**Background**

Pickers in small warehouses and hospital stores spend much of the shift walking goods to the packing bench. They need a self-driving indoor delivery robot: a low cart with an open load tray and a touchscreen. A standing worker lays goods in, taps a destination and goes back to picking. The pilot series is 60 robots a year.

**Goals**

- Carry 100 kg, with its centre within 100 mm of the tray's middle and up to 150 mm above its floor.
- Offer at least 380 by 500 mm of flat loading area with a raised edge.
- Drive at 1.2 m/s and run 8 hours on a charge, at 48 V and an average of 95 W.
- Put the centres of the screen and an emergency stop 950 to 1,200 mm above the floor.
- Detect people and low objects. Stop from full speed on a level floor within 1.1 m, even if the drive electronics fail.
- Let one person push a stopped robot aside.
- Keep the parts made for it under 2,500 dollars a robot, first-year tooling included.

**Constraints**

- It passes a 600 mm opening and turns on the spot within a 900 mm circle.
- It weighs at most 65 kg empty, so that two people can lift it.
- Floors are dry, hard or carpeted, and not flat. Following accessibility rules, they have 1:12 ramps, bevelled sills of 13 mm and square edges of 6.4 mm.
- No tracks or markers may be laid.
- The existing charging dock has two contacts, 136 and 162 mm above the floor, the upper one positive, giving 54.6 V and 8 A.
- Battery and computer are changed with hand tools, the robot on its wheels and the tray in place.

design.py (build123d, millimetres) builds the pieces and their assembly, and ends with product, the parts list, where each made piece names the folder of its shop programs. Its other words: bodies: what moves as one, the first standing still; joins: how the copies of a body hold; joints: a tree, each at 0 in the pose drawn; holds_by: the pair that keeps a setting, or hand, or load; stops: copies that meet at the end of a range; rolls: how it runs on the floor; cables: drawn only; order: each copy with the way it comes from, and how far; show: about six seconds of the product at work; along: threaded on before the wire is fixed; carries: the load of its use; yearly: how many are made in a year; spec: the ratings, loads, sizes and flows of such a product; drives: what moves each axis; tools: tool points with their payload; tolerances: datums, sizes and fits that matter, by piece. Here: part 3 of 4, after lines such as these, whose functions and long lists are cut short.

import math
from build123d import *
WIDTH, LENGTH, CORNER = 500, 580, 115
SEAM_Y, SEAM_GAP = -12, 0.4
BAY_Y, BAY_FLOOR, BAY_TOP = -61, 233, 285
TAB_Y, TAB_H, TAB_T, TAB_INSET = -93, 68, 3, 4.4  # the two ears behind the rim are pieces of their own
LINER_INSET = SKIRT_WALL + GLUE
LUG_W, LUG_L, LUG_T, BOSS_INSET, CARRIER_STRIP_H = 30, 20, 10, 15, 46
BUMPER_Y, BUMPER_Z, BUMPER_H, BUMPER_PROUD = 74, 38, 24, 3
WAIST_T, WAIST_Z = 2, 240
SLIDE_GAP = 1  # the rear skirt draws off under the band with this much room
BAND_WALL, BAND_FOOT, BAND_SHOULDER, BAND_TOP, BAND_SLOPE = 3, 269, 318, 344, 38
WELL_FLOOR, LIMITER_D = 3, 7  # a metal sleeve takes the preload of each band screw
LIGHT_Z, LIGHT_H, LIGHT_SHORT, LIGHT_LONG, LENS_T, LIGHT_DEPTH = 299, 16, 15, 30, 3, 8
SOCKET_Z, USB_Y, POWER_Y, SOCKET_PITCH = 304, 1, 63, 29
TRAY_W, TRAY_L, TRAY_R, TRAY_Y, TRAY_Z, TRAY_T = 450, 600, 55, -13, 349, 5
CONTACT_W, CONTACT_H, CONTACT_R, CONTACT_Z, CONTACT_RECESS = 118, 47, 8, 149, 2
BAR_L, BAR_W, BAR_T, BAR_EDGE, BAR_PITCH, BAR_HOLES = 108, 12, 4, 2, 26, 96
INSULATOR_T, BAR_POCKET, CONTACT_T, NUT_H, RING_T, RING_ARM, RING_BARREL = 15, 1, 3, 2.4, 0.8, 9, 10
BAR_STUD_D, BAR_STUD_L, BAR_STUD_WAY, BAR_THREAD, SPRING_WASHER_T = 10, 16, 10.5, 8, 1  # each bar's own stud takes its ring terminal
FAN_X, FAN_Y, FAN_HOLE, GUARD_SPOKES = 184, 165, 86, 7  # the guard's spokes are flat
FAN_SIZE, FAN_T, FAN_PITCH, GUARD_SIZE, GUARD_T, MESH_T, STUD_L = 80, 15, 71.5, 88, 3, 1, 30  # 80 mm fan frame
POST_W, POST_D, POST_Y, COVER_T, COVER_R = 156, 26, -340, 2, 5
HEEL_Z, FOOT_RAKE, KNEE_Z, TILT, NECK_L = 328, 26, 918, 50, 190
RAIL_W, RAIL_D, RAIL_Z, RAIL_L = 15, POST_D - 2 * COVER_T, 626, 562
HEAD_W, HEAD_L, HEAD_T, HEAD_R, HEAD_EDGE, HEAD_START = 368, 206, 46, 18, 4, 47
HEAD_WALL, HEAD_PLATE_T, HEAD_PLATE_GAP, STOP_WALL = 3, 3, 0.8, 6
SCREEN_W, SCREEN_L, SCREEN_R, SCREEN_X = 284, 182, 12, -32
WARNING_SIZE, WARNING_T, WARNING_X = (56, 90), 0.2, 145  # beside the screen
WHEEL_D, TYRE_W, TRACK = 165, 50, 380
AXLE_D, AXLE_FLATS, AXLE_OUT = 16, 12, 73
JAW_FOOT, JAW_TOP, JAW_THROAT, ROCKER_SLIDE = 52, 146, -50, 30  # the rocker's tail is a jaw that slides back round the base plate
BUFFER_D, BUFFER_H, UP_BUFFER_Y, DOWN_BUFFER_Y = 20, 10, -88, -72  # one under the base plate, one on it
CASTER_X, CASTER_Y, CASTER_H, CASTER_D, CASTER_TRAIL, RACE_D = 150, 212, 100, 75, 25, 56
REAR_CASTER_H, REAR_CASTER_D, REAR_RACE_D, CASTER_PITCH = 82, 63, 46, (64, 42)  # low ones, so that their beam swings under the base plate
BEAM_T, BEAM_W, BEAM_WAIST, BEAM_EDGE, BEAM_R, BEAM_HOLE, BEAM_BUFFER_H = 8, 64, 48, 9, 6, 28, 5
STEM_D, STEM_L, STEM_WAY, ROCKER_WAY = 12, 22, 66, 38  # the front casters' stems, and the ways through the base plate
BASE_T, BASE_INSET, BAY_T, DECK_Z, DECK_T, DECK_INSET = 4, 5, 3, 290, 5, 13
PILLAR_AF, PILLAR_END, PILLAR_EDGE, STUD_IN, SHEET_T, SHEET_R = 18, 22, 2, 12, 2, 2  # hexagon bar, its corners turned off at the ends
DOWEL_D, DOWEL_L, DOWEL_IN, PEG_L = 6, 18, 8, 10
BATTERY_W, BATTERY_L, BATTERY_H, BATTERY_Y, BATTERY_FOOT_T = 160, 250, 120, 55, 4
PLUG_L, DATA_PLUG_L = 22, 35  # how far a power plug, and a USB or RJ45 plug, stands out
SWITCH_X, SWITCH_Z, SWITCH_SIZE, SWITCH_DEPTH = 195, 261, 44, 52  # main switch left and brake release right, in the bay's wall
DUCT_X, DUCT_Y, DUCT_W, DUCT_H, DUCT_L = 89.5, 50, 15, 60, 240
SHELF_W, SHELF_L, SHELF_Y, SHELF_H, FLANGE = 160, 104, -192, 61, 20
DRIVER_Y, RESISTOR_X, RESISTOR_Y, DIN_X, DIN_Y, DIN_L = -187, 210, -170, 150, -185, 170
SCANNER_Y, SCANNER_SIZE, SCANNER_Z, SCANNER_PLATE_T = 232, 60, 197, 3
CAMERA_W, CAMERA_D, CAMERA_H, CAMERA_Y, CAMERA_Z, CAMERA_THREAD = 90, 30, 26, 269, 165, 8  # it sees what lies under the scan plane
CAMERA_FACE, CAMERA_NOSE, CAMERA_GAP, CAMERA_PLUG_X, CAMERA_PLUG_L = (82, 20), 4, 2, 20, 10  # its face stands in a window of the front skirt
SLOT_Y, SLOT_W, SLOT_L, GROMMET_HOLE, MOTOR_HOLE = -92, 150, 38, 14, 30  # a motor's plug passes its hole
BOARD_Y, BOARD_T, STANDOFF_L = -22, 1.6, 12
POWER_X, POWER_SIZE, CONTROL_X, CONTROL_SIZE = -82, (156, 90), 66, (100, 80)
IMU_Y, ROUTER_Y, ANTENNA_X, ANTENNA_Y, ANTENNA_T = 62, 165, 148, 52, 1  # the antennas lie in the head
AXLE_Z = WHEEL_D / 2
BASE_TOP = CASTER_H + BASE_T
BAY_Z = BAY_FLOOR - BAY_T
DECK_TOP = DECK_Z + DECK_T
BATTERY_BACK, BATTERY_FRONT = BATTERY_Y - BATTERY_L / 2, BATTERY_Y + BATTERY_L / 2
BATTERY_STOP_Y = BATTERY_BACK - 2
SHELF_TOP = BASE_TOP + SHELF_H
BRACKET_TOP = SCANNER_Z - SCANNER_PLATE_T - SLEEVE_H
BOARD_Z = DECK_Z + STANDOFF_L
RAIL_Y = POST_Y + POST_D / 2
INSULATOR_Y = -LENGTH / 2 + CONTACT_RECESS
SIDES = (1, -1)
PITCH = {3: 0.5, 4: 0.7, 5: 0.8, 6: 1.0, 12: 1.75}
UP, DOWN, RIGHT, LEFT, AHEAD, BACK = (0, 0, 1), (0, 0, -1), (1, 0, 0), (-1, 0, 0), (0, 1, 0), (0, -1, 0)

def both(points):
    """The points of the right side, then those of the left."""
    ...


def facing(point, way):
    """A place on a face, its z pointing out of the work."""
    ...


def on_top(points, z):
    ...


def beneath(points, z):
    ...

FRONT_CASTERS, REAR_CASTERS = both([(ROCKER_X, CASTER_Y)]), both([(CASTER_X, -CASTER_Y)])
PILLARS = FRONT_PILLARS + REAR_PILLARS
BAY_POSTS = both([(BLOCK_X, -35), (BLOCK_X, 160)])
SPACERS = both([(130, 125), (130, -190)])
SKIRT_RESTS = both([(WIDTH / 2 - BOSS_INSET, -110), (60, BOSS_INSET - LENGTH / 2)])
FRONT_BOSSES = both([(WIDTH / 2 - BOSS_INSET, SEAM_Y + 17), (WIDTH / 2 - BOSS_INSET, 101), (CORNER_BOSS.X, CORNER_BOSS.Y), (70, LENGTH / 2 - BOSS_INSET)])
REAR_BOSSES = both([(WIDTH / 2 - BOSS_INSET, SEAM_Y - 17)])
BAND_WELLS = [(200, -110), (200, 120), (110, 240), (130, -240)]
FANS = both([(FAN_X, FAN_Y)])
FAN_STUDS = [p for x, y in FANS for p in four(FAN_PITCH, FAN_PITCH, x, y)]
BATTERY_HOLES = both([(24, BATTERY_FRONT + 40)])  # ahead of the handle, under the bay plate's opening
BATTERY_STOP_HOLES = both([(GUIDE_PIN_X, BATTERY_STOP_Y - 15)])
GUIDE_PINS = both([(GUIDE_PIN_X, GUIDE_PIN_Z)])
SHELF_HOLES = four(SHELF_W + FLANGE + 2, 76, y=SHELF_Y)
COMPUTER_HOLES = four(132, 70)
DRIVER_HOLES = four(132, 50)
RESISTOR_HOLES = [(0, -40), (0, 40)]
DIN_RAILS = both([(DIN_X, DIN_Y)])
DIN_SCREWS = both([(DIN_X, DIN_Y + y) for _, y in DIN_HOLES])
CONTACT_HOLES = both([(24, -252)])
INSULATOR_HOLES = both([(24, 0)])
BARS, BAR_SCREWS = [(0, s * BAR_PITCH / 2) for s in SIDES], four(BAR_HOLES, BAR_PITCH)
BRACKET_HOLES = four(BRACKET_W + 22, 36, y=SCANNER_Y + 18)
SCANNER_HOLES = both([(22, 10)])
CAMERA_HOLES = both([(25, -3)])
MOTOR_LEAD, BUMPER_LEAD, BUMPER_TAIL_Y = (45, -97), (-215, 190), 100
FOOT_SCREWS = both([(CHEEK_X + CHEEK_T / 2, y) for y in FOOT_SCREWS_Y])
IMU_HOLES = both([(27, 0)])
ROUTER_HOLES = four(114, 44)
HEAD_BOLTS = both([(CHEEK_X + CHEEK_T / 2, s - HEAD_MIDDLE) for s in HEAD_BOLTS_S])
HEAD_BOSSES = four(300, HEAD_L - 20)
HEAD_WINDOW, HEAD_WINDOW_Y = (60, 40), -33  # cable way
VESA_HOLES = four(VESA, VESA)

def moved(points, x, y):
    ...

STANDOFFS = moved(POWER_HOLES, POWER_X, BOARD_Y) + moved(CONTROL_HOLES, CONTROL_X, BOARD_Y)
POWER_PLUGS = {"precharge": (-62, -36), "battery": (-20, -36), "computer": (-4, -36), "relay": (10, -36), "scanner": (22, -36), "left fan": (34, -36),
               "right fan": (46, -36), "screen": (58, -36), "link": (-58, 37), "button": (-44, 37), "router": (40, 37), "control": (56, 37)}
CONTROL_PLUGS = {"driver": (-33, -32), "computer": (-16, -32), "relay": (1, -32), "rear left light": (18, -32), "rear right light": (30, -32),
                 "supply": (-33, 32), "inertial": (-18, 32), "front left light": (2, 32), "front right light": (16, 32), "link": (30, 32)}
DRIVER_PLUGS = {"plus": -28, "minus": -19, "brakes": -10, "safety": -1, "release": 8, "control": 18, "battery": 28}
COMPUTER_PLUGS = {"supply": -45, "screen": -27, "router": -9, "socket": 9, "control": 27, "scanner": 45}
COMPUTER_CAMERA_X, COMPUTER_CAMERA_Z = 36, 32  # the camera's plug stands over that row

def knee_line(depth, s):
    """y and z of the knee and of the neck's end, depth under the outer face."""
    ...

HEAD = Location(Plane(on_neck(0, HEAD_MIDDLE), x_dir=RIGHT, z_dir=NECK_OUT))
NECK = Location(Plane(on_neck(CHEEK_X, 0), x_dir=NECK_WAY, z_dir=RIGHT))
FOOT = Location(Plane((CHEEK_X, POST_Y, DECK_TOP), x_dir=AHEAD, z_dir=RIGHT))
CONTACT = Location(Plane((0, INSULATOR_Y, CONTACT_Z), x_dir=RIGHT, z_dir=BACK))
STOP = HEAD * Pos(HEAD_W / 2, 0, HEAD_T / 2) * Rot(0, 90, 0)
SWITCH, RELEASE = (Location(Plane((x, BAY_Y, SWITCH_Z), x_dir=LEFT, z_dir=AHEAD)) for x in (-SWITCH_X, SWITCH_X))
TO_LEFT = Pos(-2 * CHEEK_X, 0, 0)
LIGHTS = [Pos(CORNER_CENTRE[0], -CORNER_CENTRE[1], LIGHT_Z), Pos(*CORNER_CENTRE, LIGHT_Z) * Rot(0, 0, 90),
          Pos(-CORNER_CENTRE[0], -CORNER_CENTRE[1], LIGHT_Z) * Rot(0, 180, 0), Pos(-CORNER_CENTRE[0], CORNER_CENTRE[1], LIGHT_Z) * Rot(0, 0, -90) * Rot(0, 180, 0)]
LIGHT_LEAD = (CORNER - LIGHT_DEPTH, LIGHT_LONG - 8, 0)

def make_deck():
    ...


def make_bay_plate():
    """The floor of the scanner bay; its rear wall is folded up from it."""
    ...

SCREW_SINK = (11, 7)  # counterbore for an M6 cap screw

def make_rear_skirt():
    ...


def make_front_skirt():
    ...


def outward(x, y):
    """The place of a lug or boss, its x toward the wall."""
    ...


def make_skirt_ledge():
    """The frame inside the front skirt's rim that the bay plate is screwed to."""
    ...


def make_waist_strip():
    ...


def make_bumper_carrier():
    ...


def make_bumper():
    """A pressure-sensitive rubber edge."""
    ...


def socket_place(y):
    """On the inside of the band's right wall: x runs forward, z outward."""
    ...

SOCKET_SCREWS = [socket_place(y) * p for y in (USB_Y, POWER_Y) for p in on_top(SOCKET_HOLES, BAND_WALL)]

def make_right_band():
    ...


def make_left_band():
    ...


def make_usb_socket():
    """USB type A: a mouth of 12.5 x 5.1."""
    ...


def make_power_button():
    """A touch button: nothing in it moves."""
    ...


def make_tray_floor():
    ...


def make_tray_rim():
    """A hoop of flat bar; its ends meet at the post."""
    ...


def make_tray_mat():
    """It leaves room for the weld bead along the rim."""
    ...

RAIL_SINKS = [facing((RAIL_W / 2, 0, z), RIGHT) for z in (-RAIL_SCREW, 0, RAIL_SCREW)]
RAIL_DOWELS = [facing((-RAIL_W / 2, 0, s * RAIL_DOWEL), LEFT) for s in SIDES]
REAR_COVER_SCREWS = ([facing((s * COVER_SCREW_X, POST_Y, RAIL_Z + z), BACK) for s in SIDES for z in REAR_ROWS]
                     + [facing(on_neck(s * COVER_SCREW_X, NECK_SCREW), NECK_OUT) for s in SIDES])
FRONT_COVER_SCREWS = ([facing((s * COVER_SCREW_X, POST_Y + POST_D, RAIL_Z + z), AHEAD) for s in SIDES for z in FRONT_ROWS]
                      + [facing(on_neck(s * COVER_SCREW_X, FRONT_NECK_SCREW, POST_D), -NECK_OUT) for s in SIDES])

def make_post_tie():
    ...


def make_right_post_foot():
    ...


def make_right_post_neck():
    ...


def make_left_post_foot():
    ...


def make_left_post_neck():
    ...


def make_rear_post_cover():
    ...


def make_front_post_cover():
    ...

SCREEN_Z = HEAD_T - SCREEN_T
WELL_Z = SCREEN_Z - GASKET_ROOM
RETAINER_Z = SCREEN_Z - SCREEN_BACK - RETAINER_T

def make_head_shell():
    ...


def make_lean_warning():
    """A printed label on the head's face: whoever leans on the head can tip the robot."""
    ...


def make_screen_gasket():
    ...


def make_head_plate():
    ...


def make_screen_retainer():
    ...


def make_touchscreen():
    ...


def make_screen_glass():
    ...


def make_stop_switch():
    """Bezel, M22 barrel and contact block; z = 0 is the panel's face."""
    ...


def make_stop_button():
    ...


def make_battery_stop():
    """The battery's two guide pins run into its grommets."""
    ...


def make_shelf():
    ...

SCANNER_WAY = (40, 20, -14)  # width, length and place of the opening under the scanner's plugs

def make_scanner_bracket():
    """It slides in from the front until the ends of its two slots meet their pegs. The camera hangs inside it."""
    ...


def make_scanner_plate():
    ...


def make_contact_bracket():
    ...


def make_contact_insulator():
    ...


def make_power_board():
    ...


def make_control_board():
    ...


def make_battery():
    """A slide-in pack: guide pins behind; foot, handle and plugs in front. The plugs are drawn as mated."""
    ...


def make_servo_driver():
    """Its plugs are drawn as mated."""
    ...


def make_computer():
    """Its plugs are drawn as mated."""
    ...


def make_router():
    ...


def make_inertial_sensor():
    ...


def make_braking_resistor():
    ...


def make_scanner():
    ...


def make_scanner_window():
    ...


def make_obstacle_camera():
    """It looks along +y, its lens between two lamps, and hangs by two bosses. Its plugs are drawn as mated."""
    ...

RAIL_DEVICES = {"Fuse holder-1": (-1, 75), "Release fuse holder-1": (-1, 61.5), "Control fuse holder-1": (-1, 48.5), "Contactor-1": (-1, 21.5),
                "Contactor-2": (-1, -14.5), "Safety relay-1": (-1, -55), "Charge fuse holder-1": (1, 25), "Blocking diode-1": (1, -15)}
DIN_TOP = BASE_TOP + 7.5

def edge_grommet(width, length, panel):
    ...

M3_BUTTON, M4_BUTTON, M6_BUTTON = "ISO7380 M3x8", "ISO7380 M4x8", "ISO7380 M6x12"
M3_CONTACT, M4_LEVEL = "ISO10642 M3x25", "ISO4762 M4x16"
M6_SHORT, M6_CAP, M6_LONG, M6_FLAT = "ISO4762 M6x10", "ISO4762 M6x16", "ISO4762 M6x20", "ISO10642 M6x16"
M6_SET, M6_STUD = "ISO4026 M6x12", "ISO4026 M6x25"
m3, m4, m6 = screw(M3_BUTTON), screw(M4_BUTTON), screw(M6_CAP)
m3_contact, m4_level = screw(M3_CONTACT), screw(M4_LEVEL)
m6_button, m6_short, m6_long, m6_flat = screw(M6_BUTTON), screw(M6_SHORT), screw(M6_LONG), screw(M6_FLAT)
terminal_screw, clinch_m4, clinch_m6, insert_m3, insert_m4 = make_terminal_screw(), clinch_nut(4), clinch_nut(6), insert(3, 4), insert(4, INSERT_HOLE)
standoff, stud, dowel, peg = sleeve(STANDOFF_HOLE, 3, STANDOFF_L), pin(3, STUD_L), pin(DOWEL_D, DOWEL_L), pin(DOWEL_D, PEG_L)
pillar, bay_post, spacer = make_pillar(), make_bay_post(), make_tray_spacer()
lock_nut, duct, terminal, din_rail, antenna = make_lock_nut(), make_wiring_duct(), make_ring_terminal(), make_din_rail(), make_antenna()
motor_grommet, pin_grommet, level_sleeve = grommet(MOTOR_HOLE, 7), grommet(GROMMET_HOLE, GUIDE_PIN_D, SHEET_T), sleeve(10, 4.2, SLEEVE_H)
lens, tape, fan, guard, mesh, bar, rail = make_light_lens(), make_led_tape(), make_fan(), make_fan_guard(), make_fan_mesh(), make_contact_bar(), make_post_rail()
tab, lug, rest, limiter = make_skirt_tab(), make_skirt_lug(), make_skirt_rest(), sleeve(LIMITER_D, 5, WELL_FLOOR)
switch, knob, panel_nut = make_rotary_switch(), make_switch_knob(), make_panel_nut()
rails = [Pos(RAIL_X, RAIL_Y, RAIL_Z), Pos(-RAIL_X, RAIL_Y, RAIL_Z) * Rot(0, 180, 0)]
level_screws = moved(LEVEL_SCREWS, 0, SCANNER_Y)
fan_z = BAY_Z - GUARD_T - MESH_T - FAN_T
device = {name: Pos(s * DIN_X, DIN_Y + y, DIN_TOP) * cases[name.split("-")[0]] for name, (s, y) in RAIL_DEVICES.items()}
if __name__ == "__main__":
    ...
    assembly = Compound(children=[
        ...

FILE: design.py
        Pos(0, DRIVER_Y, BASE_TOP) * make_servo_driver(),  # Servo driver-1
        *[p * m4 for p in on_top(moved(DRIVER_HOLES, 0, DRIVER_Y), BASE_TOP + 3)],  # Driver screw, thread lock
        Pos(RESISTOR_X, RESISTOR_Y, BASE_TOP) * make_braking_resistor(),  # Braking resistor-1
        *[p * m4 for p in on_top(moved(RESISTOR_HOLES, RESISTOR_X, RESISTOR_Y), BASE_TOP + 3)],  # Resistor screw
        *[p * din_rail for p in on_top(DIN_RAILS, BASE_TOP)],  # DIN rail
        *[p * m4 for p in on_top(DIN_SCREWS, BASE_TOP + 1)],  # DIN rail screw
        device["Fuse holder-1"],  # Fuse holder-1
        device["Release fuse holder-1"],  # Release fuse holder-1
        device["Control fuse holder-1"],  # Control fuse holder-1
        device["Contactor-1"],  # Contactor-1
        device["Contactor-2"],  # Contactor-2
        device["Safety relay-1"],  # Safety relay-1
        device["Charge fuse holder-1"],  # Charge fuse holder-1
        device["Blocking diode-1"],  # Blocking diode-1
        Pos(0, 0, BASE_TOP) * make_battery_stop(),  # Battery stop-1
        *[facing((x, BATTERY_STOP_Y, BASE_TOP + z), BACK) * pin_grommet for x, z in GUIDE_PINS],  # Pin grommet
        *[p * m4 for p in on_top(BATTERY_STOP_HOLES, BASE_TOP + SHEET_T)],  # Battery stop screw
        Pos(0, BATTERY_Y, BASE_TOP) * make_battery(),  # Battery-1
        *[p * m6 for p in on_top(BATTERY_HOLES, BASE_TOP + BATTERY_FOOT_T)],  # Battery screw
        *[p * duct for p in on_top(both([(DUCT_X, DUCT_Y)]), BASE_TOP)],  # Wiring duct
        Pos(0, SHELF_Y, BASE_TOP) * make_shelf(),  # Shelf-1
        *[p * clinch_m4 for p in beneath(moved(COMPUTER_HOLES, 0, SHELF_Y), SHELF_TOP - SHEET_T)],  # Shelf nut
        *[p * m4 for p in on_top(SHELF_HOLES, BASE_TOP + SHEET_T)],  # Shelf screw
        Pos(0, SHELF_Y, SHELF_TOP) * make_computer(),  # Computer-1
        *[p * m4 for p in on_top(moved(COMPUTER_HOLES, 0, SHELF_Y), SHELF_TOP + 3)],  # Computer screw
        Pos(0, 0, BASE_TOP) * make_contact_bracket(),  # Contact bracket-1
        *[p * m4 for p in on_top(CONTACT_HOLES, BASE_TOP + CONTACT_T)],  # Contact bracket screw

        CONTACT * make_contact_insulator(),  # Contact insulator-1
        *[CONTACT * p * insert_m4 for p in beneath(INSULATOR_HOLES, -INSULATOR_T)],  # Insulator insert
        *[CONTACT * p * m4 for p in beneath(INSULATOR_HOLES, -INSULATOR_T - CONTACT_T)],  # Insulator screw
        *[CONTACT * p * bar for p in on_top(BARS, -BAR_POCKET)],  # Contact bar
        *[CONTACT * p * m3_contact for p in on_top(BAR_SCREWS, BAR_T - BAR_POCKET)],  # Contact screw
        *[CONTACT * p * lock_nut for p in beneath(BAR_SCREWS, -INSULATOR_T)],  # Contact nut
        *[CONTACT * p * terminal for p in on_top(BARS, -BAR_POCKET - BAR_STUD_L)],  # Ring terminal
        *[CONTACT * p * terminal_screw for p in beneath(BARS, -BAR_POCKET - BAR_STUD_L - RING_T)],  # Terminal screw
        Pos(0, SCANNER_Y, BASE_TOP) * make_scanner_bracket(),  # Scanner bracket-1
        *[p * clinch_m4 for p in beneath(level_screws, BRACKET_TOP - SHEET_T)],  # Levelling nut
        *[p * m4 for p in on_top(BRACKET_HOLES, BASE_TOP + SHEET_T)],  # Scanner bracket screw
        Pos(0, CAMERA_Y, CAMERA_Z) * make_obstacle_camera(),  # Obstacle camera-1
        *[p * m4 for p in on_top(moved(CAMERA_HOLES, 0, CAMERA_Y), BRACKET_TOP)],  # Camera screw
        *[p * level_sleeve for p in on_top(level_screws, BRACKET_TOP)],  # Levelling sleeve
        Pos(0, SCANNER_Y, SCANNER_Z - SCANNER_PLATE_T) * make_scanner_plate(),  # Scanner plate-1
        *[p * m4_level for p in on_top(level_screws, SCANNER_Z)],  # Levelling screw
        Pos(0, SCANNER_Y, SCANNER_Z) * make_scanner(),  # Laser scanner-1
        Pos(0, SCANNER_Y, SCANNER_Z + 46) * make_scanner_window(),  # Scanner window-1
        *[p * m3 for p in beneath(moved(SCANNER_HOLES, 0, SCANNER_Y), SCANNER_Z - SCANNER_PLATE_T)],  # Scanner screw
        Location() * make_rear_skirt(),  # Rear skirt-1
        Location() * make_front_skirt(),  # Front skirt-1
        Pos(0, 0, WAIST_Z) * make_waist_strip(),  # Waist strip-1
        *[Pos(s * (WIDTH / 2 - TAB_INSET), (TAB_Y + BAY_Y) / 2, BAY_Z + SLIDE_GAP + TAB_H / 2) * Rot(0, -s * 90, 0) * tab for s in SIDES],  # Skirt tab
        *[Pos(s * (WIDTH / 2 - LINER_INSET), SEAM_Y + 6, BASE_TOP + TAB_H) * Rot(0, -s * 90, 0) * tab for s in SIDES],  # Skirt tab
        *[Pos(0, 0, BASE_TOP) * outward(*p) * rest for p in SKIRT_RESTS],  # Skirt rest
        *[Pos(0, 0, BAY_Z - LUG_T) * outward(*p) * lug for p in REAR_BOSSES],  # Skirt lug
        Pos(0, 0, BAY_Z - LUG_T) * make_skirt_ledge(),  # Skirt ledge-1
        Pos(0, 0, BUMPER_Z) * make_bumper_carrier(),  # Bumper carrier-1
        Pos(0, 0, BUMPER_Z) * make_bumper(),  # Bumper-1
        *[p * insert_m4 for p in on_top(REAR_BOSSES + FRONT_BOSSES, BAY_Z)],  # Ledge insert
        Pos(0, 0, BAY_Z) * make_bay_plate(),  # Bay plate-1
        *[p * m4 for p in on_top(REAR_BOSSES + FRONT_BOSSES, BAY_FLOOR)],  # Bay screw
        *[p * m6_button for p in on_top(BAY_POSTS, BAY_FLOOR)],  # Bay post screw
        *[p * stud for p in beneath(FAN_STUDS, BAY_FLOOR)],  # Fan stud
        *[p * guard for p in on_top(FANS, BAY_Z - GUARD_T)],  # Fan guard
        *[p * mesh for p in on_top(FANS, fan_z + FAN_T)],  # Fan mesh
        *[p * fan for p in on_top(FANS, fan_z)],  # Fan
        *[p * lock_nut for p in beneath(FAN_STUDS, fan_z)],  # Fan nut
        SWITCH * Pos(0, 0, -BAY_T) * switch,  # Main switch-1
        SWITCH * Pos(0, 0, -BAY_T) * knob,  # Main switch knob-1
        SWITCH * panel_nut,  # Panel nut-1
        RELEASE * Pos(0, 0, -BAY_T) * switch,  # Brake release switch-1
        RELEASE * Pos(0, 0, -BAY_T) * knob,  # Brake release knob-1
        RELEASE * panel_nut,  # Panel nut-2
        Pos(0, 0, DECK_Z) * make_deck(),  # Deck-1
        *[p * m6 for p in on_top(PILLARS, DECK_TOP)],  # Deck screw
        Pos(0, SLOT_Y, DECK_Z) * edge_grommet(SLOT_W, SLOT_L, DECK_T),  # Slot grommet-1
        *[p * standoff for p in on_top(STANDOFFS, DECK_Z)],  # Standoff
        Pos(POWER_X, BOARD_Y, BOARD_Z) * make_power_board(),  # Power board-1
        Pos(CONTROL_X, BOARD_Y, BOARD_Z) * make_control_board(),  # Control board-1
        *[p * m3 for p in on_top(STANDOFFS, BOARD_Z + BOARD_T)],  # Board screw
        Pos(0, IMU_Y, DECK_TOP) * make_inertial_sensor(),  # Inertial sensor-1
        Pos(0, ROUTER_Y, DECK_TOP) * make_router(),  # Router-1
        *[p * m4 for p in on_top(moved(IMU_HOLES, 0, IMU_Y) + moved(ROUTER_HOLES, 0, ROUTER_Y), DECK_TOP + 3)],  # Module screw
        *[p * spacer for p in on_top(SPACERS, DECK_TOP)],  # Tray spacer
        *[p * m6 for p in beneath(SPACERS, DECK_Z)],  # Spacer screw, thread lock
        FOOT * make_right_post_foot(),  # Right post foot-1
        TO_LEFT * FOOT * make_left_post_foot(),  # Left post foot-1
        *[p * m6 for p in beneath(FOOT_SCREWS, DECK_Z)],  # Foot screw
        *[p * rail for p in rails],  # Post rail
        Pos(0, RAIL_Y, RAIL_Z) * make_post_tie(),  # Post tie-1
        NECK * make_right_post_neck(),  # Right post neck-1
        TO_LEFT * NECK * make_left_post_neck(),  # Left post neck-1
        *[p * q * Pos(0, 0, -DOWEL_IN) * dowel for p in rails for q in RAIL_DOWELS],  # Dowel
        *[p * q * Pos(0, 0, -SCREW_SINK[1]) * m6 for p in rails for q in RAIL_SINKS],  # Rail screw
        Location() * make_rear_post_cover(),  # Rear post cover-1
        Location() * make_front_post_cover(),  # Front post cover-1
        *[p * m3 for p in REAR_COVER_SCREWS],  # Rear cover screw
        *[p * m3 for p in FRONT_COVER_SCREWS],  # Front cover screw
        HEAD * make_head_plate(),  # Head plate-1
        *[HEAD * p * m6 for p in on_top(HEAD_BOLTS, HEAD_PLATE_T)],  # Head plate screw
        HEAD * Pos(0, HEAD_WINDOW_Y, -COVER_T) * edge_grommet(*HEAD_WINDOW, COVER_T + HEAD_PLATE_T),  # Head grommet-1
        HEAD * make_head_shell(),  # Head shell-1
        HEAD * Pos(WARNING_X, 0, HEAD_T) * make_lean_warning(),  # Lean warning-1
        *[HEAD * Pos(ANTENNA_X, s * ANTENNA_Y, HEAD_T - HEAD_WALL) * antenna for s in SIDES],  # Antenna
        *[HEAD * p * insert_m3 for p in beneath(HEAD_BOSSES, HEAD_PLATE_T)],  # Head insert
        *[HEAD * p * m3 for p in beneath(HEAD_BOSSES, 0)],  # Head screw
        HEAD * Pos(SCREEN_X, 0, WELL_Z) * make_screen_gasket(),  # Screen gasket-1
        HEAD * Pos(SCREEN_X, 0, SCREEN_Z) * make_touchscreen(),  # Touchscreen-1
        HEAD * Pos(SCREEN_X, 0, HEAD_T - 1.5) * make_screen_glass(),  # Screen glass-1
        HEAD * Pos(SCREEN_X, 0, RETAINER_Z) * make_screen_retainer(),  # Screen retainer-1
        *[HEAD * p * m4 for p in beneath(moved(VESA_HOLES, SCREEN_X, 0), RETAINER_Z)],  # Screen screw
        STOP * make_stop_switch(),  # Emergency stop switch-1
        STOP * make_stop_button(),  # Emergency stop button-1
        STOP * Pos(0, 0, -STOP_WALL - 4) * panel_nut,  # Panel nut-3
        Location() * make_right_band(),  # Right band-1
        Location() * make_left_band(),  # Left band-1
        *[p * tape for p in LIGHTS],  # LED tape
        *[p * lens for p in LIGHTS],  # Light lens
        socket_place(USB_Y) * make_usb_socket(),  # USB socket-1
        socket_place(POWER_Y) * make_power_button(),  # Power button-1
        *[p * m3 for p in SOCKET_SCREWS],  # Socket screw
        *[p * limiter for p in on_top(both(BAND_WELLS), DECK_TOP)],  # Band sleeve
        *[p * m4 for p in on_top(both(BAND_WELLS), DECK_TOP + WELL_FLOOR)],  # Band screw
        Pos(0, TRAY_Y, TRAY_Z) * make_tray_floor(),  # Tray floor-1
        Pos(0, TRAY_Y, TRAY_Z + TRAY_T) * make_tray_rim(),  # Tray rim-1
        Pos(0, TRAY_Y, TRAY_Z + TRAY_T) * make_tray_mat(),  # Tray mat-1
        *[p * m6_flat for p in on_top(SPACERS, TRAY_Z + TRAY_T)],  # Tray screw
    ])


# ---------------------------------------------------------------- harness
def lead(d, colour, *way, starts_on="frame"):
    """A cable along straight runs, each corner rounded to a little over three diameters."""
    points = [Vector(p) for p in way]
    runs = [(b - a).normalized() for a, b in zip(points, points[1:])]
    spots = [(points[0], runs[0])]
    for corner, before, after in zip(points[1:], runs, runs[1:]):
        back = (3 * d + 0.3) * math.tan(math.radians(before.get_angle(after)) / 2)
        spots += [(corner - before * back, before), (corner + after * back, after)]
    spots.append((points[-1], runs[-1]))
    return {"d": d, "finish": f"{colour} rubber", "through": [[starts_on if k < 2 else "frame", list(p), list(v)] for k, (p, v) in enumerate(spots)]}


def to_plug(board, name, z, shift=0):
    """The last two points of a lead: over a board's plug at height z, and down into it."""
    (x, y), middle = {"power": (POWER_PLUGS.get(name), POWER_X), "control": (CONTROL_PLUGS.get(name), CONTROL_X)}[board]
    return [(middle + x + shift, BOARD_Y + y, z), (middle + x + shift, BOARD_Y + y, BOARD_Z + BOARD_T)]


def from_terminal(device, side, z, shift=0):
    """The first two points of a lead: out of a rail device's inner (1) or outer (-1) terminal, up to z."""
    hand, along = RAIL_DEVICES[device]
    x, y = hand * (DIN_X - 30 * side), DIN_Y + along + shift
    return [(x, y, DIN_TOP + 46), (x, y, z)]


def to_terminal(device, side, z, shift=0):
    return from_terminal(device, side, z, shift)[::-1]


def from_switch(across, up, y, switch=SWITCH):
    """The first two points of a lead: out of a terminal on a rotary switch's back, to y."""
    x, z = switch.position.X + 12 * across, SWITCH_Z + 12 * up
    return [(x, BAY_Y - BAY_T - SWITCH_DEPTH, z), (x, y, z)]


def from_release(across, up, y, z):
    """Out of a terminal of the brake release, to y, and down to z."""
    start, corner = from_switch(across, up, y, RELEASE)
    return [start, corner, (corner[0], y, z)]


def from_computer(name, z):
    """Out of a plug on the computer, and up or down the cable shaft to z."""
    x = COMPUTER_PLUGS[name]
    return [(x, COMPUTER_FACE, COMPUTER_Z), (x, MIDDLE_LANE, COMPUTER_Z), (x, MIDDLE_LANE, z)]


def to_driver(name, z, y=-108):
    """The last three points of a lead: from height z down the cable shaft, and into a plug on the driver."""
    x = DRIVER_PLUGS[name]
    return [(x, y, z), (x, y, DRIVER_Z), (x, DRIVER_FACE, DRIVER_Z)]


def in_duct(s, way, front, rear):
    """Along the right (1) or left (-1) duct from y = front to y = rear; its ways count down from the top."""
    return [(s * DUCT_X, y, duct_z(way)) for y in (front, rear)]


def duct_z(way):
    return BASE_TOP + DUCT_H - 5 - 7 * way


def from_battery(x, z, way, rear):
    """Out of a plug on the battery's front, round into the duct on that side, and along it."""
    front = BATTERY_FACE + 8 * way
    return [(x, BATTERY_FACE, BASE_TOP + z), (x, front, BASE_TOP + z), *in_duct(math.copysign(1, x), way, front, rear)]


def from_scanner(x, s, way, rear):
    """Down from a plug under the scanner, through its bracket's window, and along a duct."""
    return [(x, SCANNER_PLUG_Y, SCANNER_Z - 8), (x, SCANNER_PLUG_Y, duct_z(way)), *in_duct(s, way, SCANNER_PLUG_Y, rear)]


def from_camera(s, rear):
    """Out of a plug on the camera's back, through the bracket's window, and along the foot of a duct."""
    x, y, z = s * CAMERA_PLUG_X, SCANNER_PLUG_Y + 6, duct_z(3) + 1
    return [(x, CAMERA_Y - CAMERA_D / 2 - CAMERA_PLUG_L, CAMERA_Z), (x, y + 6, CAMERA_Z), (x, y + 6, z), (s * 60, y, z), (s * 70, y, duct_z(6)), *in_duct(s, 6, 195, rear)]


def encoder_lead(s, y, lane, z, shift):
    """From the top of a motor's plug, along the shelf's left wall, to the safety relay."""
    over, terminal = to_terminal(RELAY, 1, z + 24, shift)
    return lead(3, "grey", (s * MOTOR_LEAD[0], y, DRIVER_Z + 8), (s * MOTOR_LEAD[0], y, z), (lane, y, z), (lane, over[1], z), (lane, *over[1:]), over, terminal)


def down_the_post(x, y, z=15):
    """From inside the head through its window, down the neck and the post, to the deck."""
    knee = knee_line(POST_D / 2, 0)[0]
    return [in_head(x, y, z), in_head(x, y, -POST_D / 2), (x, *knee), (x, RAIL_Y, HEEL_Z)]


def in_head(x, y, z):
    return (HEAD * Pos(x, y, z)).position


def motor_lead(s, body):
    """From the hollow axle in a slack loop under the base plate, up through its grommet."""
    x, y = s * MOTOR_LEAD[0], MOTOR_LEAD[1]
    return lead(7, "black", (s * (TRACK / 2 - AXLE_OUT), 0, AXLE_Z), (s * 90, 0, AXLE_Z), (s * 90, y, 68), (x, y, 68),
                (x, y, DRIVER_Z), (x, DRIVER_FACE, DRIVER_Z), starts_on=body)


def antenna_lead(s, socket_x):
    """From an antenna in the head down the middle of the post, over the boards to the router."""
    x, y, top = 3 * s, -33 + 12 * s, TRAY_Z - 4
    return lead(2.8, "grey", in_head(ANTENNA_X, s * ANTENNA_Y, HEAD_T - HEAD_WALL - ANTENNA_T), in_head(ANTENNA_X, s * ANTENNA_Y, 7), in_head(100, y, 7),
                *down_the_post(x, y, 7), (x, -200, HEEL_Z), (x, -150, top), (socket_x, 100, top), (socket_x, 100, DECK_TOP + 16), (socket_x, ROUTER_Y - 47, DECK_TOP + 16))


def light_lead(k):
    """The tape's end and the first turn inside the band."""
    return [(LIGHTS[k] * Pos(LIGHT_LEAD) * Pos(-inward, 0, 0)).position for inward in (0, 20)]


REAR_LANE, MIDDLE_LANE, FRONT_LANE = SLOT_Y - 11, SLOT_Y + 6, SLOT_Y + 13  # the cable shaft's three rows
BATTERY_FACE, DRIVER_FACE, DRIVER_Z = BATTERY_FRONT + PLUG_L, DRIVER_Y + 44 + PLUG_L, BASE_TOP + 23
COMPUTER_FACE, COMPUTER_Z = SHELF_Y + 57 + DATA_PLUG_L, SHELF_TOP + 17
SCANNER_PLUG_Y, SCREEN_PLUG_X, SOCKET_BACK = SCANNER_Y + SCANNER_WAY[2], SCREEN_X + 75, WIDTH / 2 - BAND_WALL - 26
RING_END = INSULATOR_Y + BAR_POCKET + BAR_STUD_L + RING_BARREL
FAN_SIDE, FAN_LEAD_Z = FAN_X - FAN_SIZE / 2, BAY_Z - GUARD_T - MESH_T - FAN_T / 2
BUMPER_TAIL_Z = BUMPER_Z + BUMPER_H / 2
MAIN_FUSE, RELEASE_FUSE, CONTROL_FUSE, FRONT_CONTACTOR, REAR_CONTACTOR, RELAY, CHARGE_FUSE, DIODE = RAIL_DEVICES

# Rails
#   48 V: battery, 20 Ah, 30 A at most, through the 25 A fuse and the main switch.
#   48 V drives: from there through the first poles of two contactors in series to the servo driver, 2 x 7 A rated and 2 x 20 A peak in the
#     windings, 20 A at most from the battery; 2.5 mm2 leads. The power board precharges the driver through 47 ohm before the contactors close.
#   48 V brakes: from the 6 A fuse through the second poles of both contactors to the driver's brake supply, 2 x 0.17 A; the motors can't feed it.
#   48 V release: from the battery, ahead of the 25 A fuse and the main switch, through a 1 A fuse and the release switch to the brake coils.
#   48 V control: from the main switch through the 6 A fuse to the power board and its load switch, 1 A; 0.75 mm2 leads.
#     The load switch opens under 41 V, which leaves the pack enough to hold the brakes off for half an hour.
#   12 V A: power board, 3 A: computer, touchscreen, router.
#   12 V B: power board, 3 A: scanner, safety relay with the contactors' coils and the camera, fans, control board and lights.
#   5 V and 3.3 V: control board, 0.3 A: CAN, microcontroller, inertial sensor.
#   Charge: 54.6 V, 8 A, from the dock through the two bars, the blocking diode and the 10 A fuse to the battery. Off the dock the bars are dead.
# Loads and inputs
#   Hub motors: servo driver channels 1 and 2; phases, brake coil, Hall sensors and encoder share one screened lead each.
#     A second lead takes each encoder from the motor's plug to the safety relay, which so knows speed and direction without the driver.
#   Brakes: the driver's two brake outputs lift them; their springs apply them whenever a contactor, a fuse, the main switch or the pack opens.
#     In running, the driver brakes into the battery and the braking resistor.
#   Brake release: it stays where it is turned, and feeds both coils through the driver's release input, with the robot on or off.
#     Its second contact holds the safety relay out meanwhile, so the robot can be pushed but can't drive.
#   Every stop: the safety relay opens the driver's quick-stop input (1.2 m/s2, which the tyres and the laden frame bear), watches the ramp,
#     and at standstill takes the torque off on two channels (IEC 61800-5-2 SS1-r). If the speed leaves the ramp for 0.1 s, it takes the
#     torque off at once and drops both contactors, whose mirror contacts it watches. From 1.2 m/s and laden, a sound stop takes 0.72 m
#   Scanner and obstacle camera (two outputs and two pairs of select inputs each): the relay picks their fields by the wheels' speed.
#     They reach 1.2 m ahead of the bumper up to 1.2 m/s, 0.55 m up to 0.7 m/s and 0.25 m up to 0.3 m/s. The set for backing and turning
#     on the spot, at 0.3 m/s at most, leaves the front free. The camera's fields reach from 50 over the floor up to the scan plane.
#     This channel resets by itself 2 s after the field is clear; the contactors stay in.
#   Stop button (two contacts) and bumper: the relay's latching channel. It drops both contactors at standstill and stays out until it is reset.
#   Reset and status: the relay's two signal contacts tell the control board which channel is out. When a restart is given at the screen,
#     the control board precharges the driver for half a second and then pulses the relay's reset input.
#   Power button: it sets the power board's load switch. A second press asks the computer to halt; the control board then opens the switch.
#   Scanner and router: Ethernet to the computer. Touchscreen, camera and USB socket: USB to the computer. Antennas: coax to the router.
#   Battery (charge, current, temperature), servo driver, control board and computer: one CAN bus, looped through the driver's two sockets.
#   Inertial sensor and the four lights: control board.
# Plugs on the boards (JST): VH 2 battery, VH 3 precharge, XH 2 all 12 V, XH 3 CAN, XH 4 link, XH 5 relay, PH 2 lights, PH 3 button, PH 4 inertial sensor.
# Leads of more than one core carry both poles.
CABLES = [
    # Battery plus: fuse, main switch, both contactors, driver; then its minus
    lead(3.5, "red", *from_battery(-61, 98, 4, -95), (-155, -95, duct_z(4)), (-155, -95, 185), *to_terminal(MAIN_FUSE, 1, 185, 3)),
    lead(3.5, "red", *from_terminal(MAIN_FUSE, -1, 200), *from_switch(1, -1, -140)[::-1]),
    lead(3.5, "red", *from_switch(-1, 1, -185), *to_terminal(REAR_CONTACTOR, -1, 225)),
    lead(3.5, "red", *from_terminal(REAR_CONTACTOR, 1, 185), *to_terminal(FRONT_CONTACTOR, -1, 185)),
    lead(3.5, "red", *from_terminal(FRONT_CONTACTOR, 1, 190), (-84, -163, 190), (-84, -108, 190), (-84, -108, 150), *to_driver("plus", 150)),
    lead(3.5, "black", *from_battery(-61, 82, 5, -84), (-62, -84, 150), *to_driver("minus", 150)),
    # 48 V to the power board, and the precharge back from it
    lead(3.5, "red", *from_switch(1, 1, -160), *to_terminal(CONTROL_FUSE, -1, 225, -4)),
    lead(2.5, "red", *from_terminal(CONTROL_FUSE, 1, 245, -4), (-80, -140, 245), (-62, REAR_LANE, 245), (-62, REAR_LANE, 328), *to_plug("power", "battery", 328, -2)),
    lead(2.5, "black", *from_battery(-71, 90, 3, -98), (-DUCT_X, -98, 235), (-68, MIDDLE_LANE, 235), (-68, MIDDLE_LANE, 322), *to_plug("power", "battery", 322, 2)),
    lead(2.5, "red", *from_terminal(FRONT_CONTACTOR, 1, 255, -5), (-69, REAR_LANE, 255), (-69, REAR_LANE, 322), *to_plug("power", "precharge", 322)),
    # 48 V to the brakes, through both contactors
    lead(2.5, "red", *from_terminal(CONTROL_FUSE, 1, 194, 4), *to_terminal(REAR_CONTACTOR, -1, 194, 11)),
    lead(2.5, "red", *from_terminal(REAR_CONTACTOR, 1, 185, 11), *to_terminal(FRONT_CONTACTOR, -1, 185, 11)),
    lead(2.5, "red", *from_terminal(FRONT_CONTACTOR, 1, 182, 11), (-76, -152, 182), (-76, -108, 182), (-76, -108, 158), *to_driver("brakes", 158)),
    # Brake release: its fuse, its switch, the driver; its second contact
    lead(3.5, "red", *from_terminal(MAIN_FUSE, 1, 185, -4), *to_terminal(RELEASE_FUSE, -1, 185)),
    lead(2.5, "red", *from_terminal(RELEASE_FUSE, 1, 220), (-85, -145, 220), *from_release(-1, -1, -145, 220)[::-1]),
    lead(2.5, "red", *from_release(1, -1, -135, 214), (72, -130, 214), (72, -130, 160), *to_driver("release", 160)),
    lead(3, "yellow", *from_release(1, 1, -160, 226), *to_terminal(RELAY, 1, 226)),
    # Charging bars: diode, fuse, battery; the battery's CAN
    lead(3, "red", *[(RING_ARM, y, CONTACT_Z + BAR_PITCH / 2) for y in (RING_END, -251)], (55, -251, CONTACT_Z + BAR_PITCH / 2),
         (80, -251, 185), *to_terminal(DIODE, 1, 185)),
    lead(3, "red", *from_terminal(DIODE, -1, 180), *to_terminal(CHARGE_FUSE, -1, 180)),
    lead(3, "red", *from_battery(71, 97, 3, -84), (120, -100, duct_z(3)), (120, -100, 185), *to_terminal(CHARGE_FUSE, 1, 185)),
    lead(3, "black", *from_battery(61, 97, 4, -80), (85, -100, duct_z(4)), *[(x, y, CONTACT_Z - BAR_PITCH / 2) for x, y in ((85, -251), (RING_ARM, -251), (RING_ARM, RING_END))]),
    lead(3, "violet", *from_battery(61, 76, 5, -84), (62, -84, 150), *to_driver("battery", 150)),
    # Motors and braking resistor
    motor_lead(1, "right rocker"),
    motor_lead(-1, "left rocker"),
    lead(4, "grey", (60, -165, 120), (73, -165, 120), (73, -133, 120), (175, -133, 120), (184, -145, 115), (RESISTOR_X - 14, -145, 115)),
    # 12 V to the computer and the safety relay
    lead(4, "black", *from_computer("supply", 329), *to_plug("power", "computer", 329)),
    lead(3, "black", *from_terminal(RELAY, 1, 265, -6), (-55, REAR_LANE, 265), (-55, REAR_LANE, 336), *to_plug("power", "relay", 336)),
    # Stop circuit: the driver's quick stop and torque-off, the encoders, each contactor's coil and mirror contact, reset and status, the scanner's fields, stop button
    lead(3.5, "yellow", *from_terminal(RELAY, 1, 200, 18), (-68, -200, 200), (-68, -108, 200), (-68, -108, 166), *to_driver("safety", 166)),
    encoder_lead(-1, -130, -94, 146, 12),
    encoder_lead(1, -136, -87, 152, 6),
    lead(3.5, "yellow", *from_terminal(RELAY, -1, 180, 6), *to_terminal(REAR_CONTACTOR, -1, 180, -11)),
    lead(3.5, "yellow", *from_terminal(RELAY, -1, 188), (-194, -220, 188), (-194, -195, 188), *to_terminal(FRONT_CONTACTOR, -1, 188, -11)),
    lead(3.5, "yellow", *from_terminal(RELAY, 1, 232, -12), (67, REAR_LANE, 232), (67, REAR_LANE, 324), *to_plug("control", "relay", 324)),
    lead(3.5, "yellow", *from_scanner(-10, -1, 2, -94), (-135, -94, duct_z(2)), (-135, -94, 219), (-135, -215, 219), *to_terminal(RELAY, -1, 219, -12)),
    lead(4, "yellow", (STOP * Pos(0, 0, -44)).position, in_head(115, 0, HEAD_T / 2), in_head(90, 0, 15), in_head(20, 0, 15), *down_the_post(20, -26),
         (22, REAR_LANE - 2, HEEL_Z), (22, REAR_LANE - 2, 278), *to_terminal(RELAY, 1, 278, -18)),
    # Bumper: its lead has the slack for the front skirt to be drawn out as far as its plug
    lead(3.5, "yellow", (LINER_INSET - WIDTH / 2, BUMPER_TAIL_Y, BUMPER_TAIL_Z), *[(BUMPER_LEAD[0], BUMPER_TAIL_Y, z) for z in (BUMPER_TAIL_Z, 85)],
         (*BUMPER_LEAD, 85), (*BUMPER_LEAD, duct_z(1)), *in_duct(-1, 1, BUMPER_LEAD[1], -81), (-114, -81, duct_z(1)), (-114, -81, 211), (-150, -130, 211),
         (-150, -205, 211), *to_terminal(RELAY, -1, 211, -6)),
    # Obstacle camera: 12 V and its fields from the safety relay; USB
    lead(3.5, "yellow", *from_camera(-1, -95), (-165, -95, duct_z(6)), (-165, -95, 227), (-165, -215, 227), *to_terminal(RELAY, -1, 227, -18)),
    lead(3.5, "black", *from_camera(1, -76), (62, -76, duct_z(6)),
         *[(x, y, SHELF_TOP + COMPUTER_CAMERA_Z) for x, y in ((62, -76), (COMPUTER_CAMERA_X, -76), (COMPUTER_CAMERA_X, COMPUTER_FACE))]),
    # Touchscreen: USB and 12 V
    lead(4.5, "black", *from_computer("screen", HEEL_Z), (-23, -200, HEEL_Z), *down_the_post(-23, -30, 17)[::-1], in_head(SCREEN_PLUG_X, -30, 17)),
    lead(4, "black", in_head(SCREEN_PLUG_X, -38, 15), *down_the_post(-17, -38), (-17, -135, HEEL_Z), (-19, -110, 336), *to_plug("power", "screen", 336)),
    # Scanner: Ethernet and 12 V
    lead(4.5, "blue", *from_scanner(10, 1, 1, MIDDLE_LANE), (DUCT_X, MIDDLE_LANE, COMPUTER_Z), *from_computer("scanner", 0)[1::-1]),
    lead(3.5, "black", *from_scanner(0, 1, 2, -94), (DUCT_X, -94, 245), (-40, REAR_LANE, 245), (-40, REAR_LANE, 342), *to_plug("power", "scanner", 342)),

    # Fans
    *[lead(2.5, "black", (s * FAN_SIDE, 182, FAN_LEAD_Z), (s * DUCT_X, 182, FAN_LEAD_Z), *in_duct(s, 0, 182, FRONT_LANE), (s * DUCT_X, FRONT_LANE, z),
           (x, FRONT_LANE, z), (x, FRONT_LANE, 320), *to_plug("power", name, 320))
      for s, x, z, name in ((1, -36, 255, "right fan"), (-1, -52, 225, "left fan"))],
    # Router: 12 V, Ethernet and its antennas
    lead(3, "black", *to_plug("power", "router", 335)[::-1], (-42, 105, 335), (-42, 105, 308), (-42, ROUTER_Y - 35, 308)),
    lead(4.5, "blue", *from_computer("router", 338), (-9, 100, 338), (-9, 100, 308), (-9, ROUTER_Y - 35, 308)),
    antenna_lead(1, 40),
    antenna_lead(-1, 26),
    # Control board: 12 V, the link to the load switch, CAN to driver and computer, inertial sensor; the power button
    lead(3, "black", *to_plug("power", "control", 322)[::-1], *to_plug("control", "supply", 322)),
    lead(3, "grey", *to_plug("power", "link", 328)[::-1], (-100, 40, 328), (60, 40, 328), *to_plug("control", "link", 328)),
    lead(3.5, "violet", *to_driver("control", 330, -94)[::-1], *to_plug("control", "driver", 330)),
    lead(3.5, "violet", *from_computer("control", 324), *to_plug("control", "computer", 324)),
    lead(3, "grey", (14, IMU_Y - 18, 301), (14, IMU_Y - 30, 301), (14, IMU_Y - 30, 321), *to_plug("control", "inertial", 321)),
    lead(2.5, "grey", (SOCKET_BACK, POWER_Y, SOCKET_Z), (150, POWER_Y, SOCKET_Z), (150, POWER_Y, 321), (-100, POWER_Y, 321), *to_plug("power", "button", 321)),
    # USB socket
    lead(4, "black", *from_computer("socket", 338), (140, MIDDLE_LANE, 338), (140, USB_Y, 338), (180, USB_Y, SOCKET_Z), (SOCKET_BACK, USB_Y, SOCKET_Z)),
    # Lights
    lead(2.5, "green", *light_lead(0), (160, -140, LIGHT_Z), (160, -140, 330), *to_plug("control", "rear right light", 330)),
    lead(2.5, "green", *light_lead(1), (82, 262, LIGHT_Z), (82, 200, LIGHT_Z), (82, 200, 334), *to_plug("control", "front right light", 334)),
    lead(2.5, "green", *light_lead(2), (-160, -153, LIGHT_Z), (-160, -153, 320), (84, -153, 320), *to_plug("control", "rear left light", 320)),
    lead(2.5, "green", *light_lead(3), (-82, 262, LIGHT_Z), (-82, 85, LIGHT_Z), (-82, 85, 316), (68, 85, 316), (68, 85, 334), *to_plug("control", "front left light", 334)),
]


# ---------------------------------------------------------------- product
def copies(name, last, first=1):
    return [f"{name}-{k}" for k in range(first, last + 1)]


def pair(name, k):
    """The two copies that belong to drive, or side, k."""
    return copies(name, 2 * k, 2 * k - 1)


def put(names, way=UP, travel=40):
    return {"put": [names] if isinstance(names, str) else names, "from": list(way), "travel": travel}


def group(name, first, *steps):
    return {"group": name, "steps": [{"put": [first]}, *steps]}


def made(name, material, finish):
    return {name: {"folder": name.lower().replace(" ", "_"), "material": material, "finish": finish}}


def female(size, points, z0, z1):
    return [{"male": False, "d": size, "pitch": PITCH[size], "from": [x, y, z0], "to": [x, y, z1]} for x, y in points]


def unit(name, finish, grams, material="ABS", **more):
    return {"bought": name, "finish": finish, "material": material, "grams": grams, **more}


def hub_motor(k):
    return [f"{name}-{k}" for name in ("Hub motor axle", "Hub motor stator", "Hub motor winding", "Hub motor encoder", "Hub brake")] + pair("Hub bearing inner ring", k)


def hub_wheel(k):
    return [f"{name}-{k}" for name in ("Hub motor rotor", "Hub motor back iron", "Hub motor magnets", "Hub brake lining", "Tyre")] + pair("Hub bearing outer ring", k)


def block_steps(k):
    return [group(f"block {k}", f"Pivot block-{k}", put(pair("Block dowel", k))), put(f"@block {k}", DOWN, 70)]


def beam_steps():
    front, rear = pair("Pivot bush", 3)
    return [*block_steps(3), *block_steps(4),
            group("beam", "Beam boss-1", put(front, AHEAD), put(rear, BACK), put(copies("Boss dowel", 2)), put("Rear beam-1"), put(copies("Boss screw, thread lock", 4)),
                  put(copies("Beam stop", 2)), *[put([f"Caster {part}-{k}" for part in ("plate", "fork", "wheel")], DOWN, 90) for k in (1, 2)],
                  put(copies("Caster screw, thread lock", 8), DOWN, 90)),
            put("@beam", DOWN, 110), put("Beam shaft-1", BACK, 170),
            *[put(f"{name}-{k}", way) for k, way in ((3, AHEAD), (4, BACK)) for name in ("End washer", "Shaft screw, thread lock")]]


def rocker_steps(k):
    right, left = pair("Pivot bush", k)
    return [*block_steps(k),
            group(f"rocker {k}", f"Rocker-{k}", put(right, RIGHT), put(left, LEFT), put([f"Front caster {part}-{k}" for part in ("stem", "fork", "wheel")], DOWN, 90)),
            {"put": [f"@rocker {k}"], "path": [[0, ROCKER_SLIDE, 0], [0, 0, -160]]}]


def motor_steps(k, way):
    return [put(f"End washer-{k}", way, 110), put(f"Shaft screw, thread lock-{k}", way, 110),
            put(hub_motor(k) + hub_wheel(k), DOWN, 180), put(f"Axle clamp-{k}", DOWN, 90), put(pair("Clamp screw, thread lock", k), DOWN, 90)]


def light_steps(k):
    """Tape and lens go in along the corner's diagonal."""
    way = (LIGHTS[k - 1] * Pos(1, -1, 0)).position - LIGHTS[k - 1].position
    return [put(f"{name}-{k}", way.normalized(), 60) for name in ("LED tape", "Light lens")]


STEEL, SHEET_STEEL, ALUMINIUM, SHEET_ALUMINIUM = "mild steel S235", "steel DC01", "aluminium 6061-T6", "aluminium 5052-H32"
ORANGE, WHITE, BLACK = "#d9481c paint", "#f1f2ee paint", "#151515 paint"
HUB = "hub servo motor 165 mm 48 V 7 A 100 W, direct drive 7 N m, magnets N35SH, Hall sensors and encoder 1024, spring-applied brake 8 N m 8 W with hand release"
CASTER = "swivel plate caster 63 mm, 82 high, 125 kg, cast polyurethane tread on an aluminium core"  # with the beam on its stop, one carries the whole rear
STEM_CASTER = "swivel caster 75 mm with M12 stem, 60 kg, polyurethane wheel"
SCANNER = "safety laser scanner 270 degrees 10 m, 12 V 4 W, 80 ms, Ethernet, four switched field sets with select inputs, two protective-field outputs"
M4_INSERT = "brass heat-set insert M4 x 8 for a hole of 5.6"
SCREEN = "touchscreen 10.5 inch 12 V 6 W, USB, VESA 75"
STOP_UNIT = "emergency stop button 22 mm, 40 mm mushroom, latching, 2 NC 48 V 3 A"
MAIN_SWITCH = "rotary cam switch, off and on, 22 mm single-hole mounting, 32 A 60 V DC"
RELEASE_SWITCH = "rotary cam switch, two positions, 22 mm single-hole mounting, one make and one break contact, 6 A 60 V DC"
PANEL_THREAD = {"d": 22, "pitch": 1.5}
WHEEL_SPEED = 834  # degrees a second: 1.2 m/s
HANDS = (("right", 1, 1), ("left", -1, 2))
# name, the body that carries it, its pieces' name, copy, and its place, height and wheel
CASTERS = [*[(f"front {hand} caster", f"{hand} rocker", "Front caster", k, (*FRONT_CASTERS[k - 1], CASTER_H, CASTER_D)) for hand, _, k in HANDS],
           *[(f"rear {hand} caster", "rear beam", "Caster", k, (*REAR_CASTERS[k - 1], REAR_CASTER_H, REAR_CASTER_D)) for hand, _, k in HANDS]]
FASTENERS = {
    M3_BUTTON: ["Scanner screw", "Board screw", "Rear cover screw", "Front cover screw", "Head screw", "Socket screw"],
    M4_BUTTON: ["Driver screw, thread lock", "Resistor screw", "DIN rail screw", "Battery stop screw", "Shelf screw", "Computer screw", "Contact bracket screw",
                "Insulator screw", "Scanner bracket screw", "Camera screw", "Bay screw", "Module screw", "Screen screw", "Band screw"],
    M6_CAP: ["Block screw, thread lock", "Battery screw", "Deck screw", "Spacer screw, thread lock", "Foot screw", "Rail screw", "Head plate screw"],
    M3_CONTACT: ["Contact screw"], M4_LEVEL: ["Levelling screw"], M6_BUTTON: ["Bay post screw", "Shaft screw, thread lock"],
    M6_SHORT: ["Caster screw, thread lock"], M6_LONG: ["Clamp screw, thread lock", "Boss screw, thread lock"], M6_FLAT: ["Tray screw"],
    M6_SET: ["Shaft set screw, thread lock"], M6_STUD: ["Pillar stud, thread lock"],
    "ISO10511 M3": ["Contact nut", "Fan nut"], "CLINCH M6": ["Floor nut"], "CLINCH M4": ["Shelf nut", "Levelling nut"],
    "INSERT M3x6": ["Head insert"], f"STUD M3x{STUD_L}": ["Fan stud"],
    f"STANDOFF M3x{STANDOFF_L}": ["Standoff"], f"ISO2338 {DOWEL_D}x{DOWEL_L}": ["Dowel", "Block dowel", "Boss dowel"], f"ISO2338 {DOWEL_D}x{PEG_L}": ["Bracket peg"]}

product = {
    "name": "Indoor delivery robot with tray and touchscreen",
    "yearly": 60,  # a pilot series
    "pieces": {
        **made("Base plate", STEEL, BLACK), **made("Pillar", ALUMINIUM, "aluminium"), **made("Deck", ALUMINIUM, "aluminium"),
        **made("Bay post", ALUMINIUM, "aluminium"), **made("Bay plate", SHEET_ALUMINIUM, BLACK), **made("Fan guard", SHEET_ALUMINIUM, "aluminium"),
        **made("Pivot block", ALUMINIUM, "aluminium"), **made("Pivot shaft", "hardened shaft steel", "steel"), **made("End washer", STEEL, "zinc steel"),
        **made("Rocker", ALUMINIUM, "aluminium"), **made("Axle clamp", "structural steel S355", "zinc steel"), **made("Battery stop", SHEET_STEEL, "zinc steel"),
        **made("Shelf", SHEET_STEEL, "zinc steel"), **made("Scanner bracket", SHEET_STEEL, "zinc steel"), **made("Scanner plate", SHEET_ALUMINIUM, "aluminium"),
        **made("Contact bracket", SHEET_STEEL, "zinc steel"), **made("Contact insulator", "PC V0", "#cfc48f plastic"), **made("Contact bar", "brass C360", "nickel"),
        **made("Rear skirt", "ABS", ORANGE), **made("Front skirt", "ABS", ORANGE), **made("Skirt tab", "ABS", ORANGE),
        **made("Skirt lug", "ABS", "black plastic"), **made("Skirt rest", "ABS", "black plastic"), **made("Skirt ledge", "ABS", "black plastic"),
        **made("Waist strip", "ABS", "black plastic"), **made("Bumper carrier", "ABS", "black plastic"),
        **made("Right band", "PA12", WHITE), **made("Left band", "PA12", WHITE), **made("Light lens", "acrylic", "#7dffb4 plastic"),
        **made("Tray spacer", ALUMINIUM, "aluminium"), **made("Tray floor", SHEET_ALUMINIUM, BLACK), **made("Tray rim", SHEET_ALUMINIUM, BLACK),
        **made("Tray mat", "rubber EPDM", "black rubber"),
        **made("Right post foot", ALUMINIUM, BLACK), **made("Left post foot", ALUMINIUM, BLACK), **made("Post rail", ALUMINIUM, BLACK),
        **made("Post tie", ALUMINIUM, "aluminium"), **made("Right post neck", ALUMINIUM, BLACK), **made("Left post neck", ALUMINIUM, BLACK),
        **made("Rear post cover", SHEET_ALUMINIUM, BLACK), **made("Front post cover", SHEET_ALUMINIUM, BLACK),
        **made("Head plate", SHEET_ALUMINIUM, WHITE), **made("Head shell", "PA12", WHITE), **made("Screen retainer", SHEET_ALUMINIUM, "aluminium"),
        **made("Screen gasket", "foam", "black rubber"), **made("Power board", "FR4", "green plastic"), **made("Control board", "FR4", "green plastic"),
        **made("Rear beam", "structural steel S355", "zinc steel"), **made("Beam boss", ALUMINIUM, "aluminium"), **made("Beam shaft", "hardened shaft steel", "steel"),
        "Hub motor axle": unit(HUB, "steel", 270, "steel C45"), "Hub motor back iron": unit(HUB, "steel", 270, STEEL),
        "Hub motor stator": unit(HUB, "steel", 910, "electrical steel M400-50A"), "Hub motor winding": unit(HUB, "copper", 520, "copper"),
        "Hub motor encoder": unit(HUB, "green plastic", 10, "FR4"), "Hub motor rotor": unit(HUB, "aluminium", 790, "aluminium A380"),
        "Hub motor magnets": unit(HUB, "nickel", 180, "NdFeB"), "Tyre": unit(HUB, "black rubber", 600, "rubber NR"),
        "Hub bearing inner ring": unit(HUB, "steel", 14, "bearing steel 100Cr6"), "Hub bearing outer ring": unit(HUB, "steel", 26, "bearing steel 100Cr6"),
        "Caster plate": unit(CASTER, "zinc steel", 180, STEEL), "Caster fork": unit(CASTER, "zinc steel", 180, STEEL), "Caster wheel": unit(CASTER, "dark grey rubber", 140, "TPU"),
        "Hub brake": unit(HUB, "blackened steel", 780, "steel C45"), "Hub brake lining": unit(HUB, "dark grey plastic", 25, "phenolic laminate"),
        "Front caster stem": unit(STEM_CASTER, "zinc steel", 140, STEEL,
                                  threads=[{"male": True, "d": STEM_D, "pitch": PITCH[STEM_D], "from": [0, 0, CASTER_H], "to": [0, 0, CASTER_H + STEM_L]}]),
        "Front caster fork": unit(STEM_CASTER, "zinc steel", 220, STEEL), "Front caster wheel": unit(STEM_CASTER, "dark grey rubber", 140, "TPU"),
        "Pivot bush": unit("PTFE-lined bronze flange bush 20 x 23 x 11.5", "bronze", 13, "phosphor bronze"),
        "Bump stop": unit("polyurethane buffer 20 x 10, 90 Shore A, stud M6 x 10 with locking patch", "black rubber", 8, "TPU",
                          threads=[{"male": True, "d": 6, "pitch": PITCH[6], "from": [0, 0, 0], "to": [0, 0, BUFFER_H]}]),
        "Beam stop": unit("polyurethane buffer 20 x 5, 90 Shore A, stud M6 x 8 with locking patch", "black rubber", 6, "TPU",
                          threads=[{"male": True, "d": 6, "pitch": PITCH[6], "from": [0, 0, 0], "to": [0, 0, BEAM_T]}]),
        **{name: unit(M4_INSERT, "brass", 1, "brass C360", threads=female(4, [(0, 0)], 0, -8)) for name in ("Ledge insert", "Insulator insert")},
        "Levelling sleeve": unit("rubber spacer 4.2 x 10 x 10", "black rubber", 1, "rubber NR"),
        "Band sleeve": unit("knurled brass compression limiter 5 x 7 x 3", "brass", 0.6, "brass C360"),
        "Motor grommet": unit("split rubber grommet, hole 30, grips cable 7", "black rubber", 6, "rubber EPDM"),
        "Bumper grommet": unit("split rubber grommet, hole 14, grips cable 3.5", "black rubber", 1, "rubber EPDM"),
        "Pin grommet": unit("rubber grommet, hole 14, bore 8, for 2 mm sheet", "black rubber", 1, "rubber EPDM"),
        "Slot grommet": unit("rubber edge grommet for 5 mm plate, 362 long", "black rubber", 7, "rubber EPDM"),
        "Head grommet": unit("rubber edge grommet for 5 mm plate, 186 long", "black rubber", 4, "rubber EPDM"),
        "Wiring duct": unit("self-adhesive wiring duct 15 x 60 with lid, 240 long", "light grey plastic", 50, "PVC"),
        "Ring terminal": unit("crimp ring terminal M4, 1.5 mm2, angled", "nickel", 1, "copper"),
        "Terminal screw": unit("cap screw M4 x 8 with captive conical spring washer, DIN 6900-5", "zinc steel", 2, "steel C45",
                               threads=[{"male": True, "d": 4, "pitch": PITCH[4], "from": [0, 0, 0], "to": [0, 0, SPRING_WASHER_T - 8]}]),
        "Battery": unit("slide-in LiFePO4 battery pack 48 V 20 Ah with protection, thermistor, charge port and gauge on CAN", "#2a5fb0 plastic", 10000),
        "Servo driver": unit("two-channel servo driver 48 V 20 A, CAN, quick-stop input, two-channel safe torque off, "
                             "two brake outputs with their own supply and a direct release input", "dark grey paint", 450, ALUMINIUM),
        "Braking resistor": unit("braking resistor 15 ohm 100 W in aluminium case", "aluminium", 110, ALUMINIUM),
        "DIN rail": unit("top-hat rail EN 60715 35 x 7.5, 170 long", "zinc steel", 60, SHEET_STEEL),
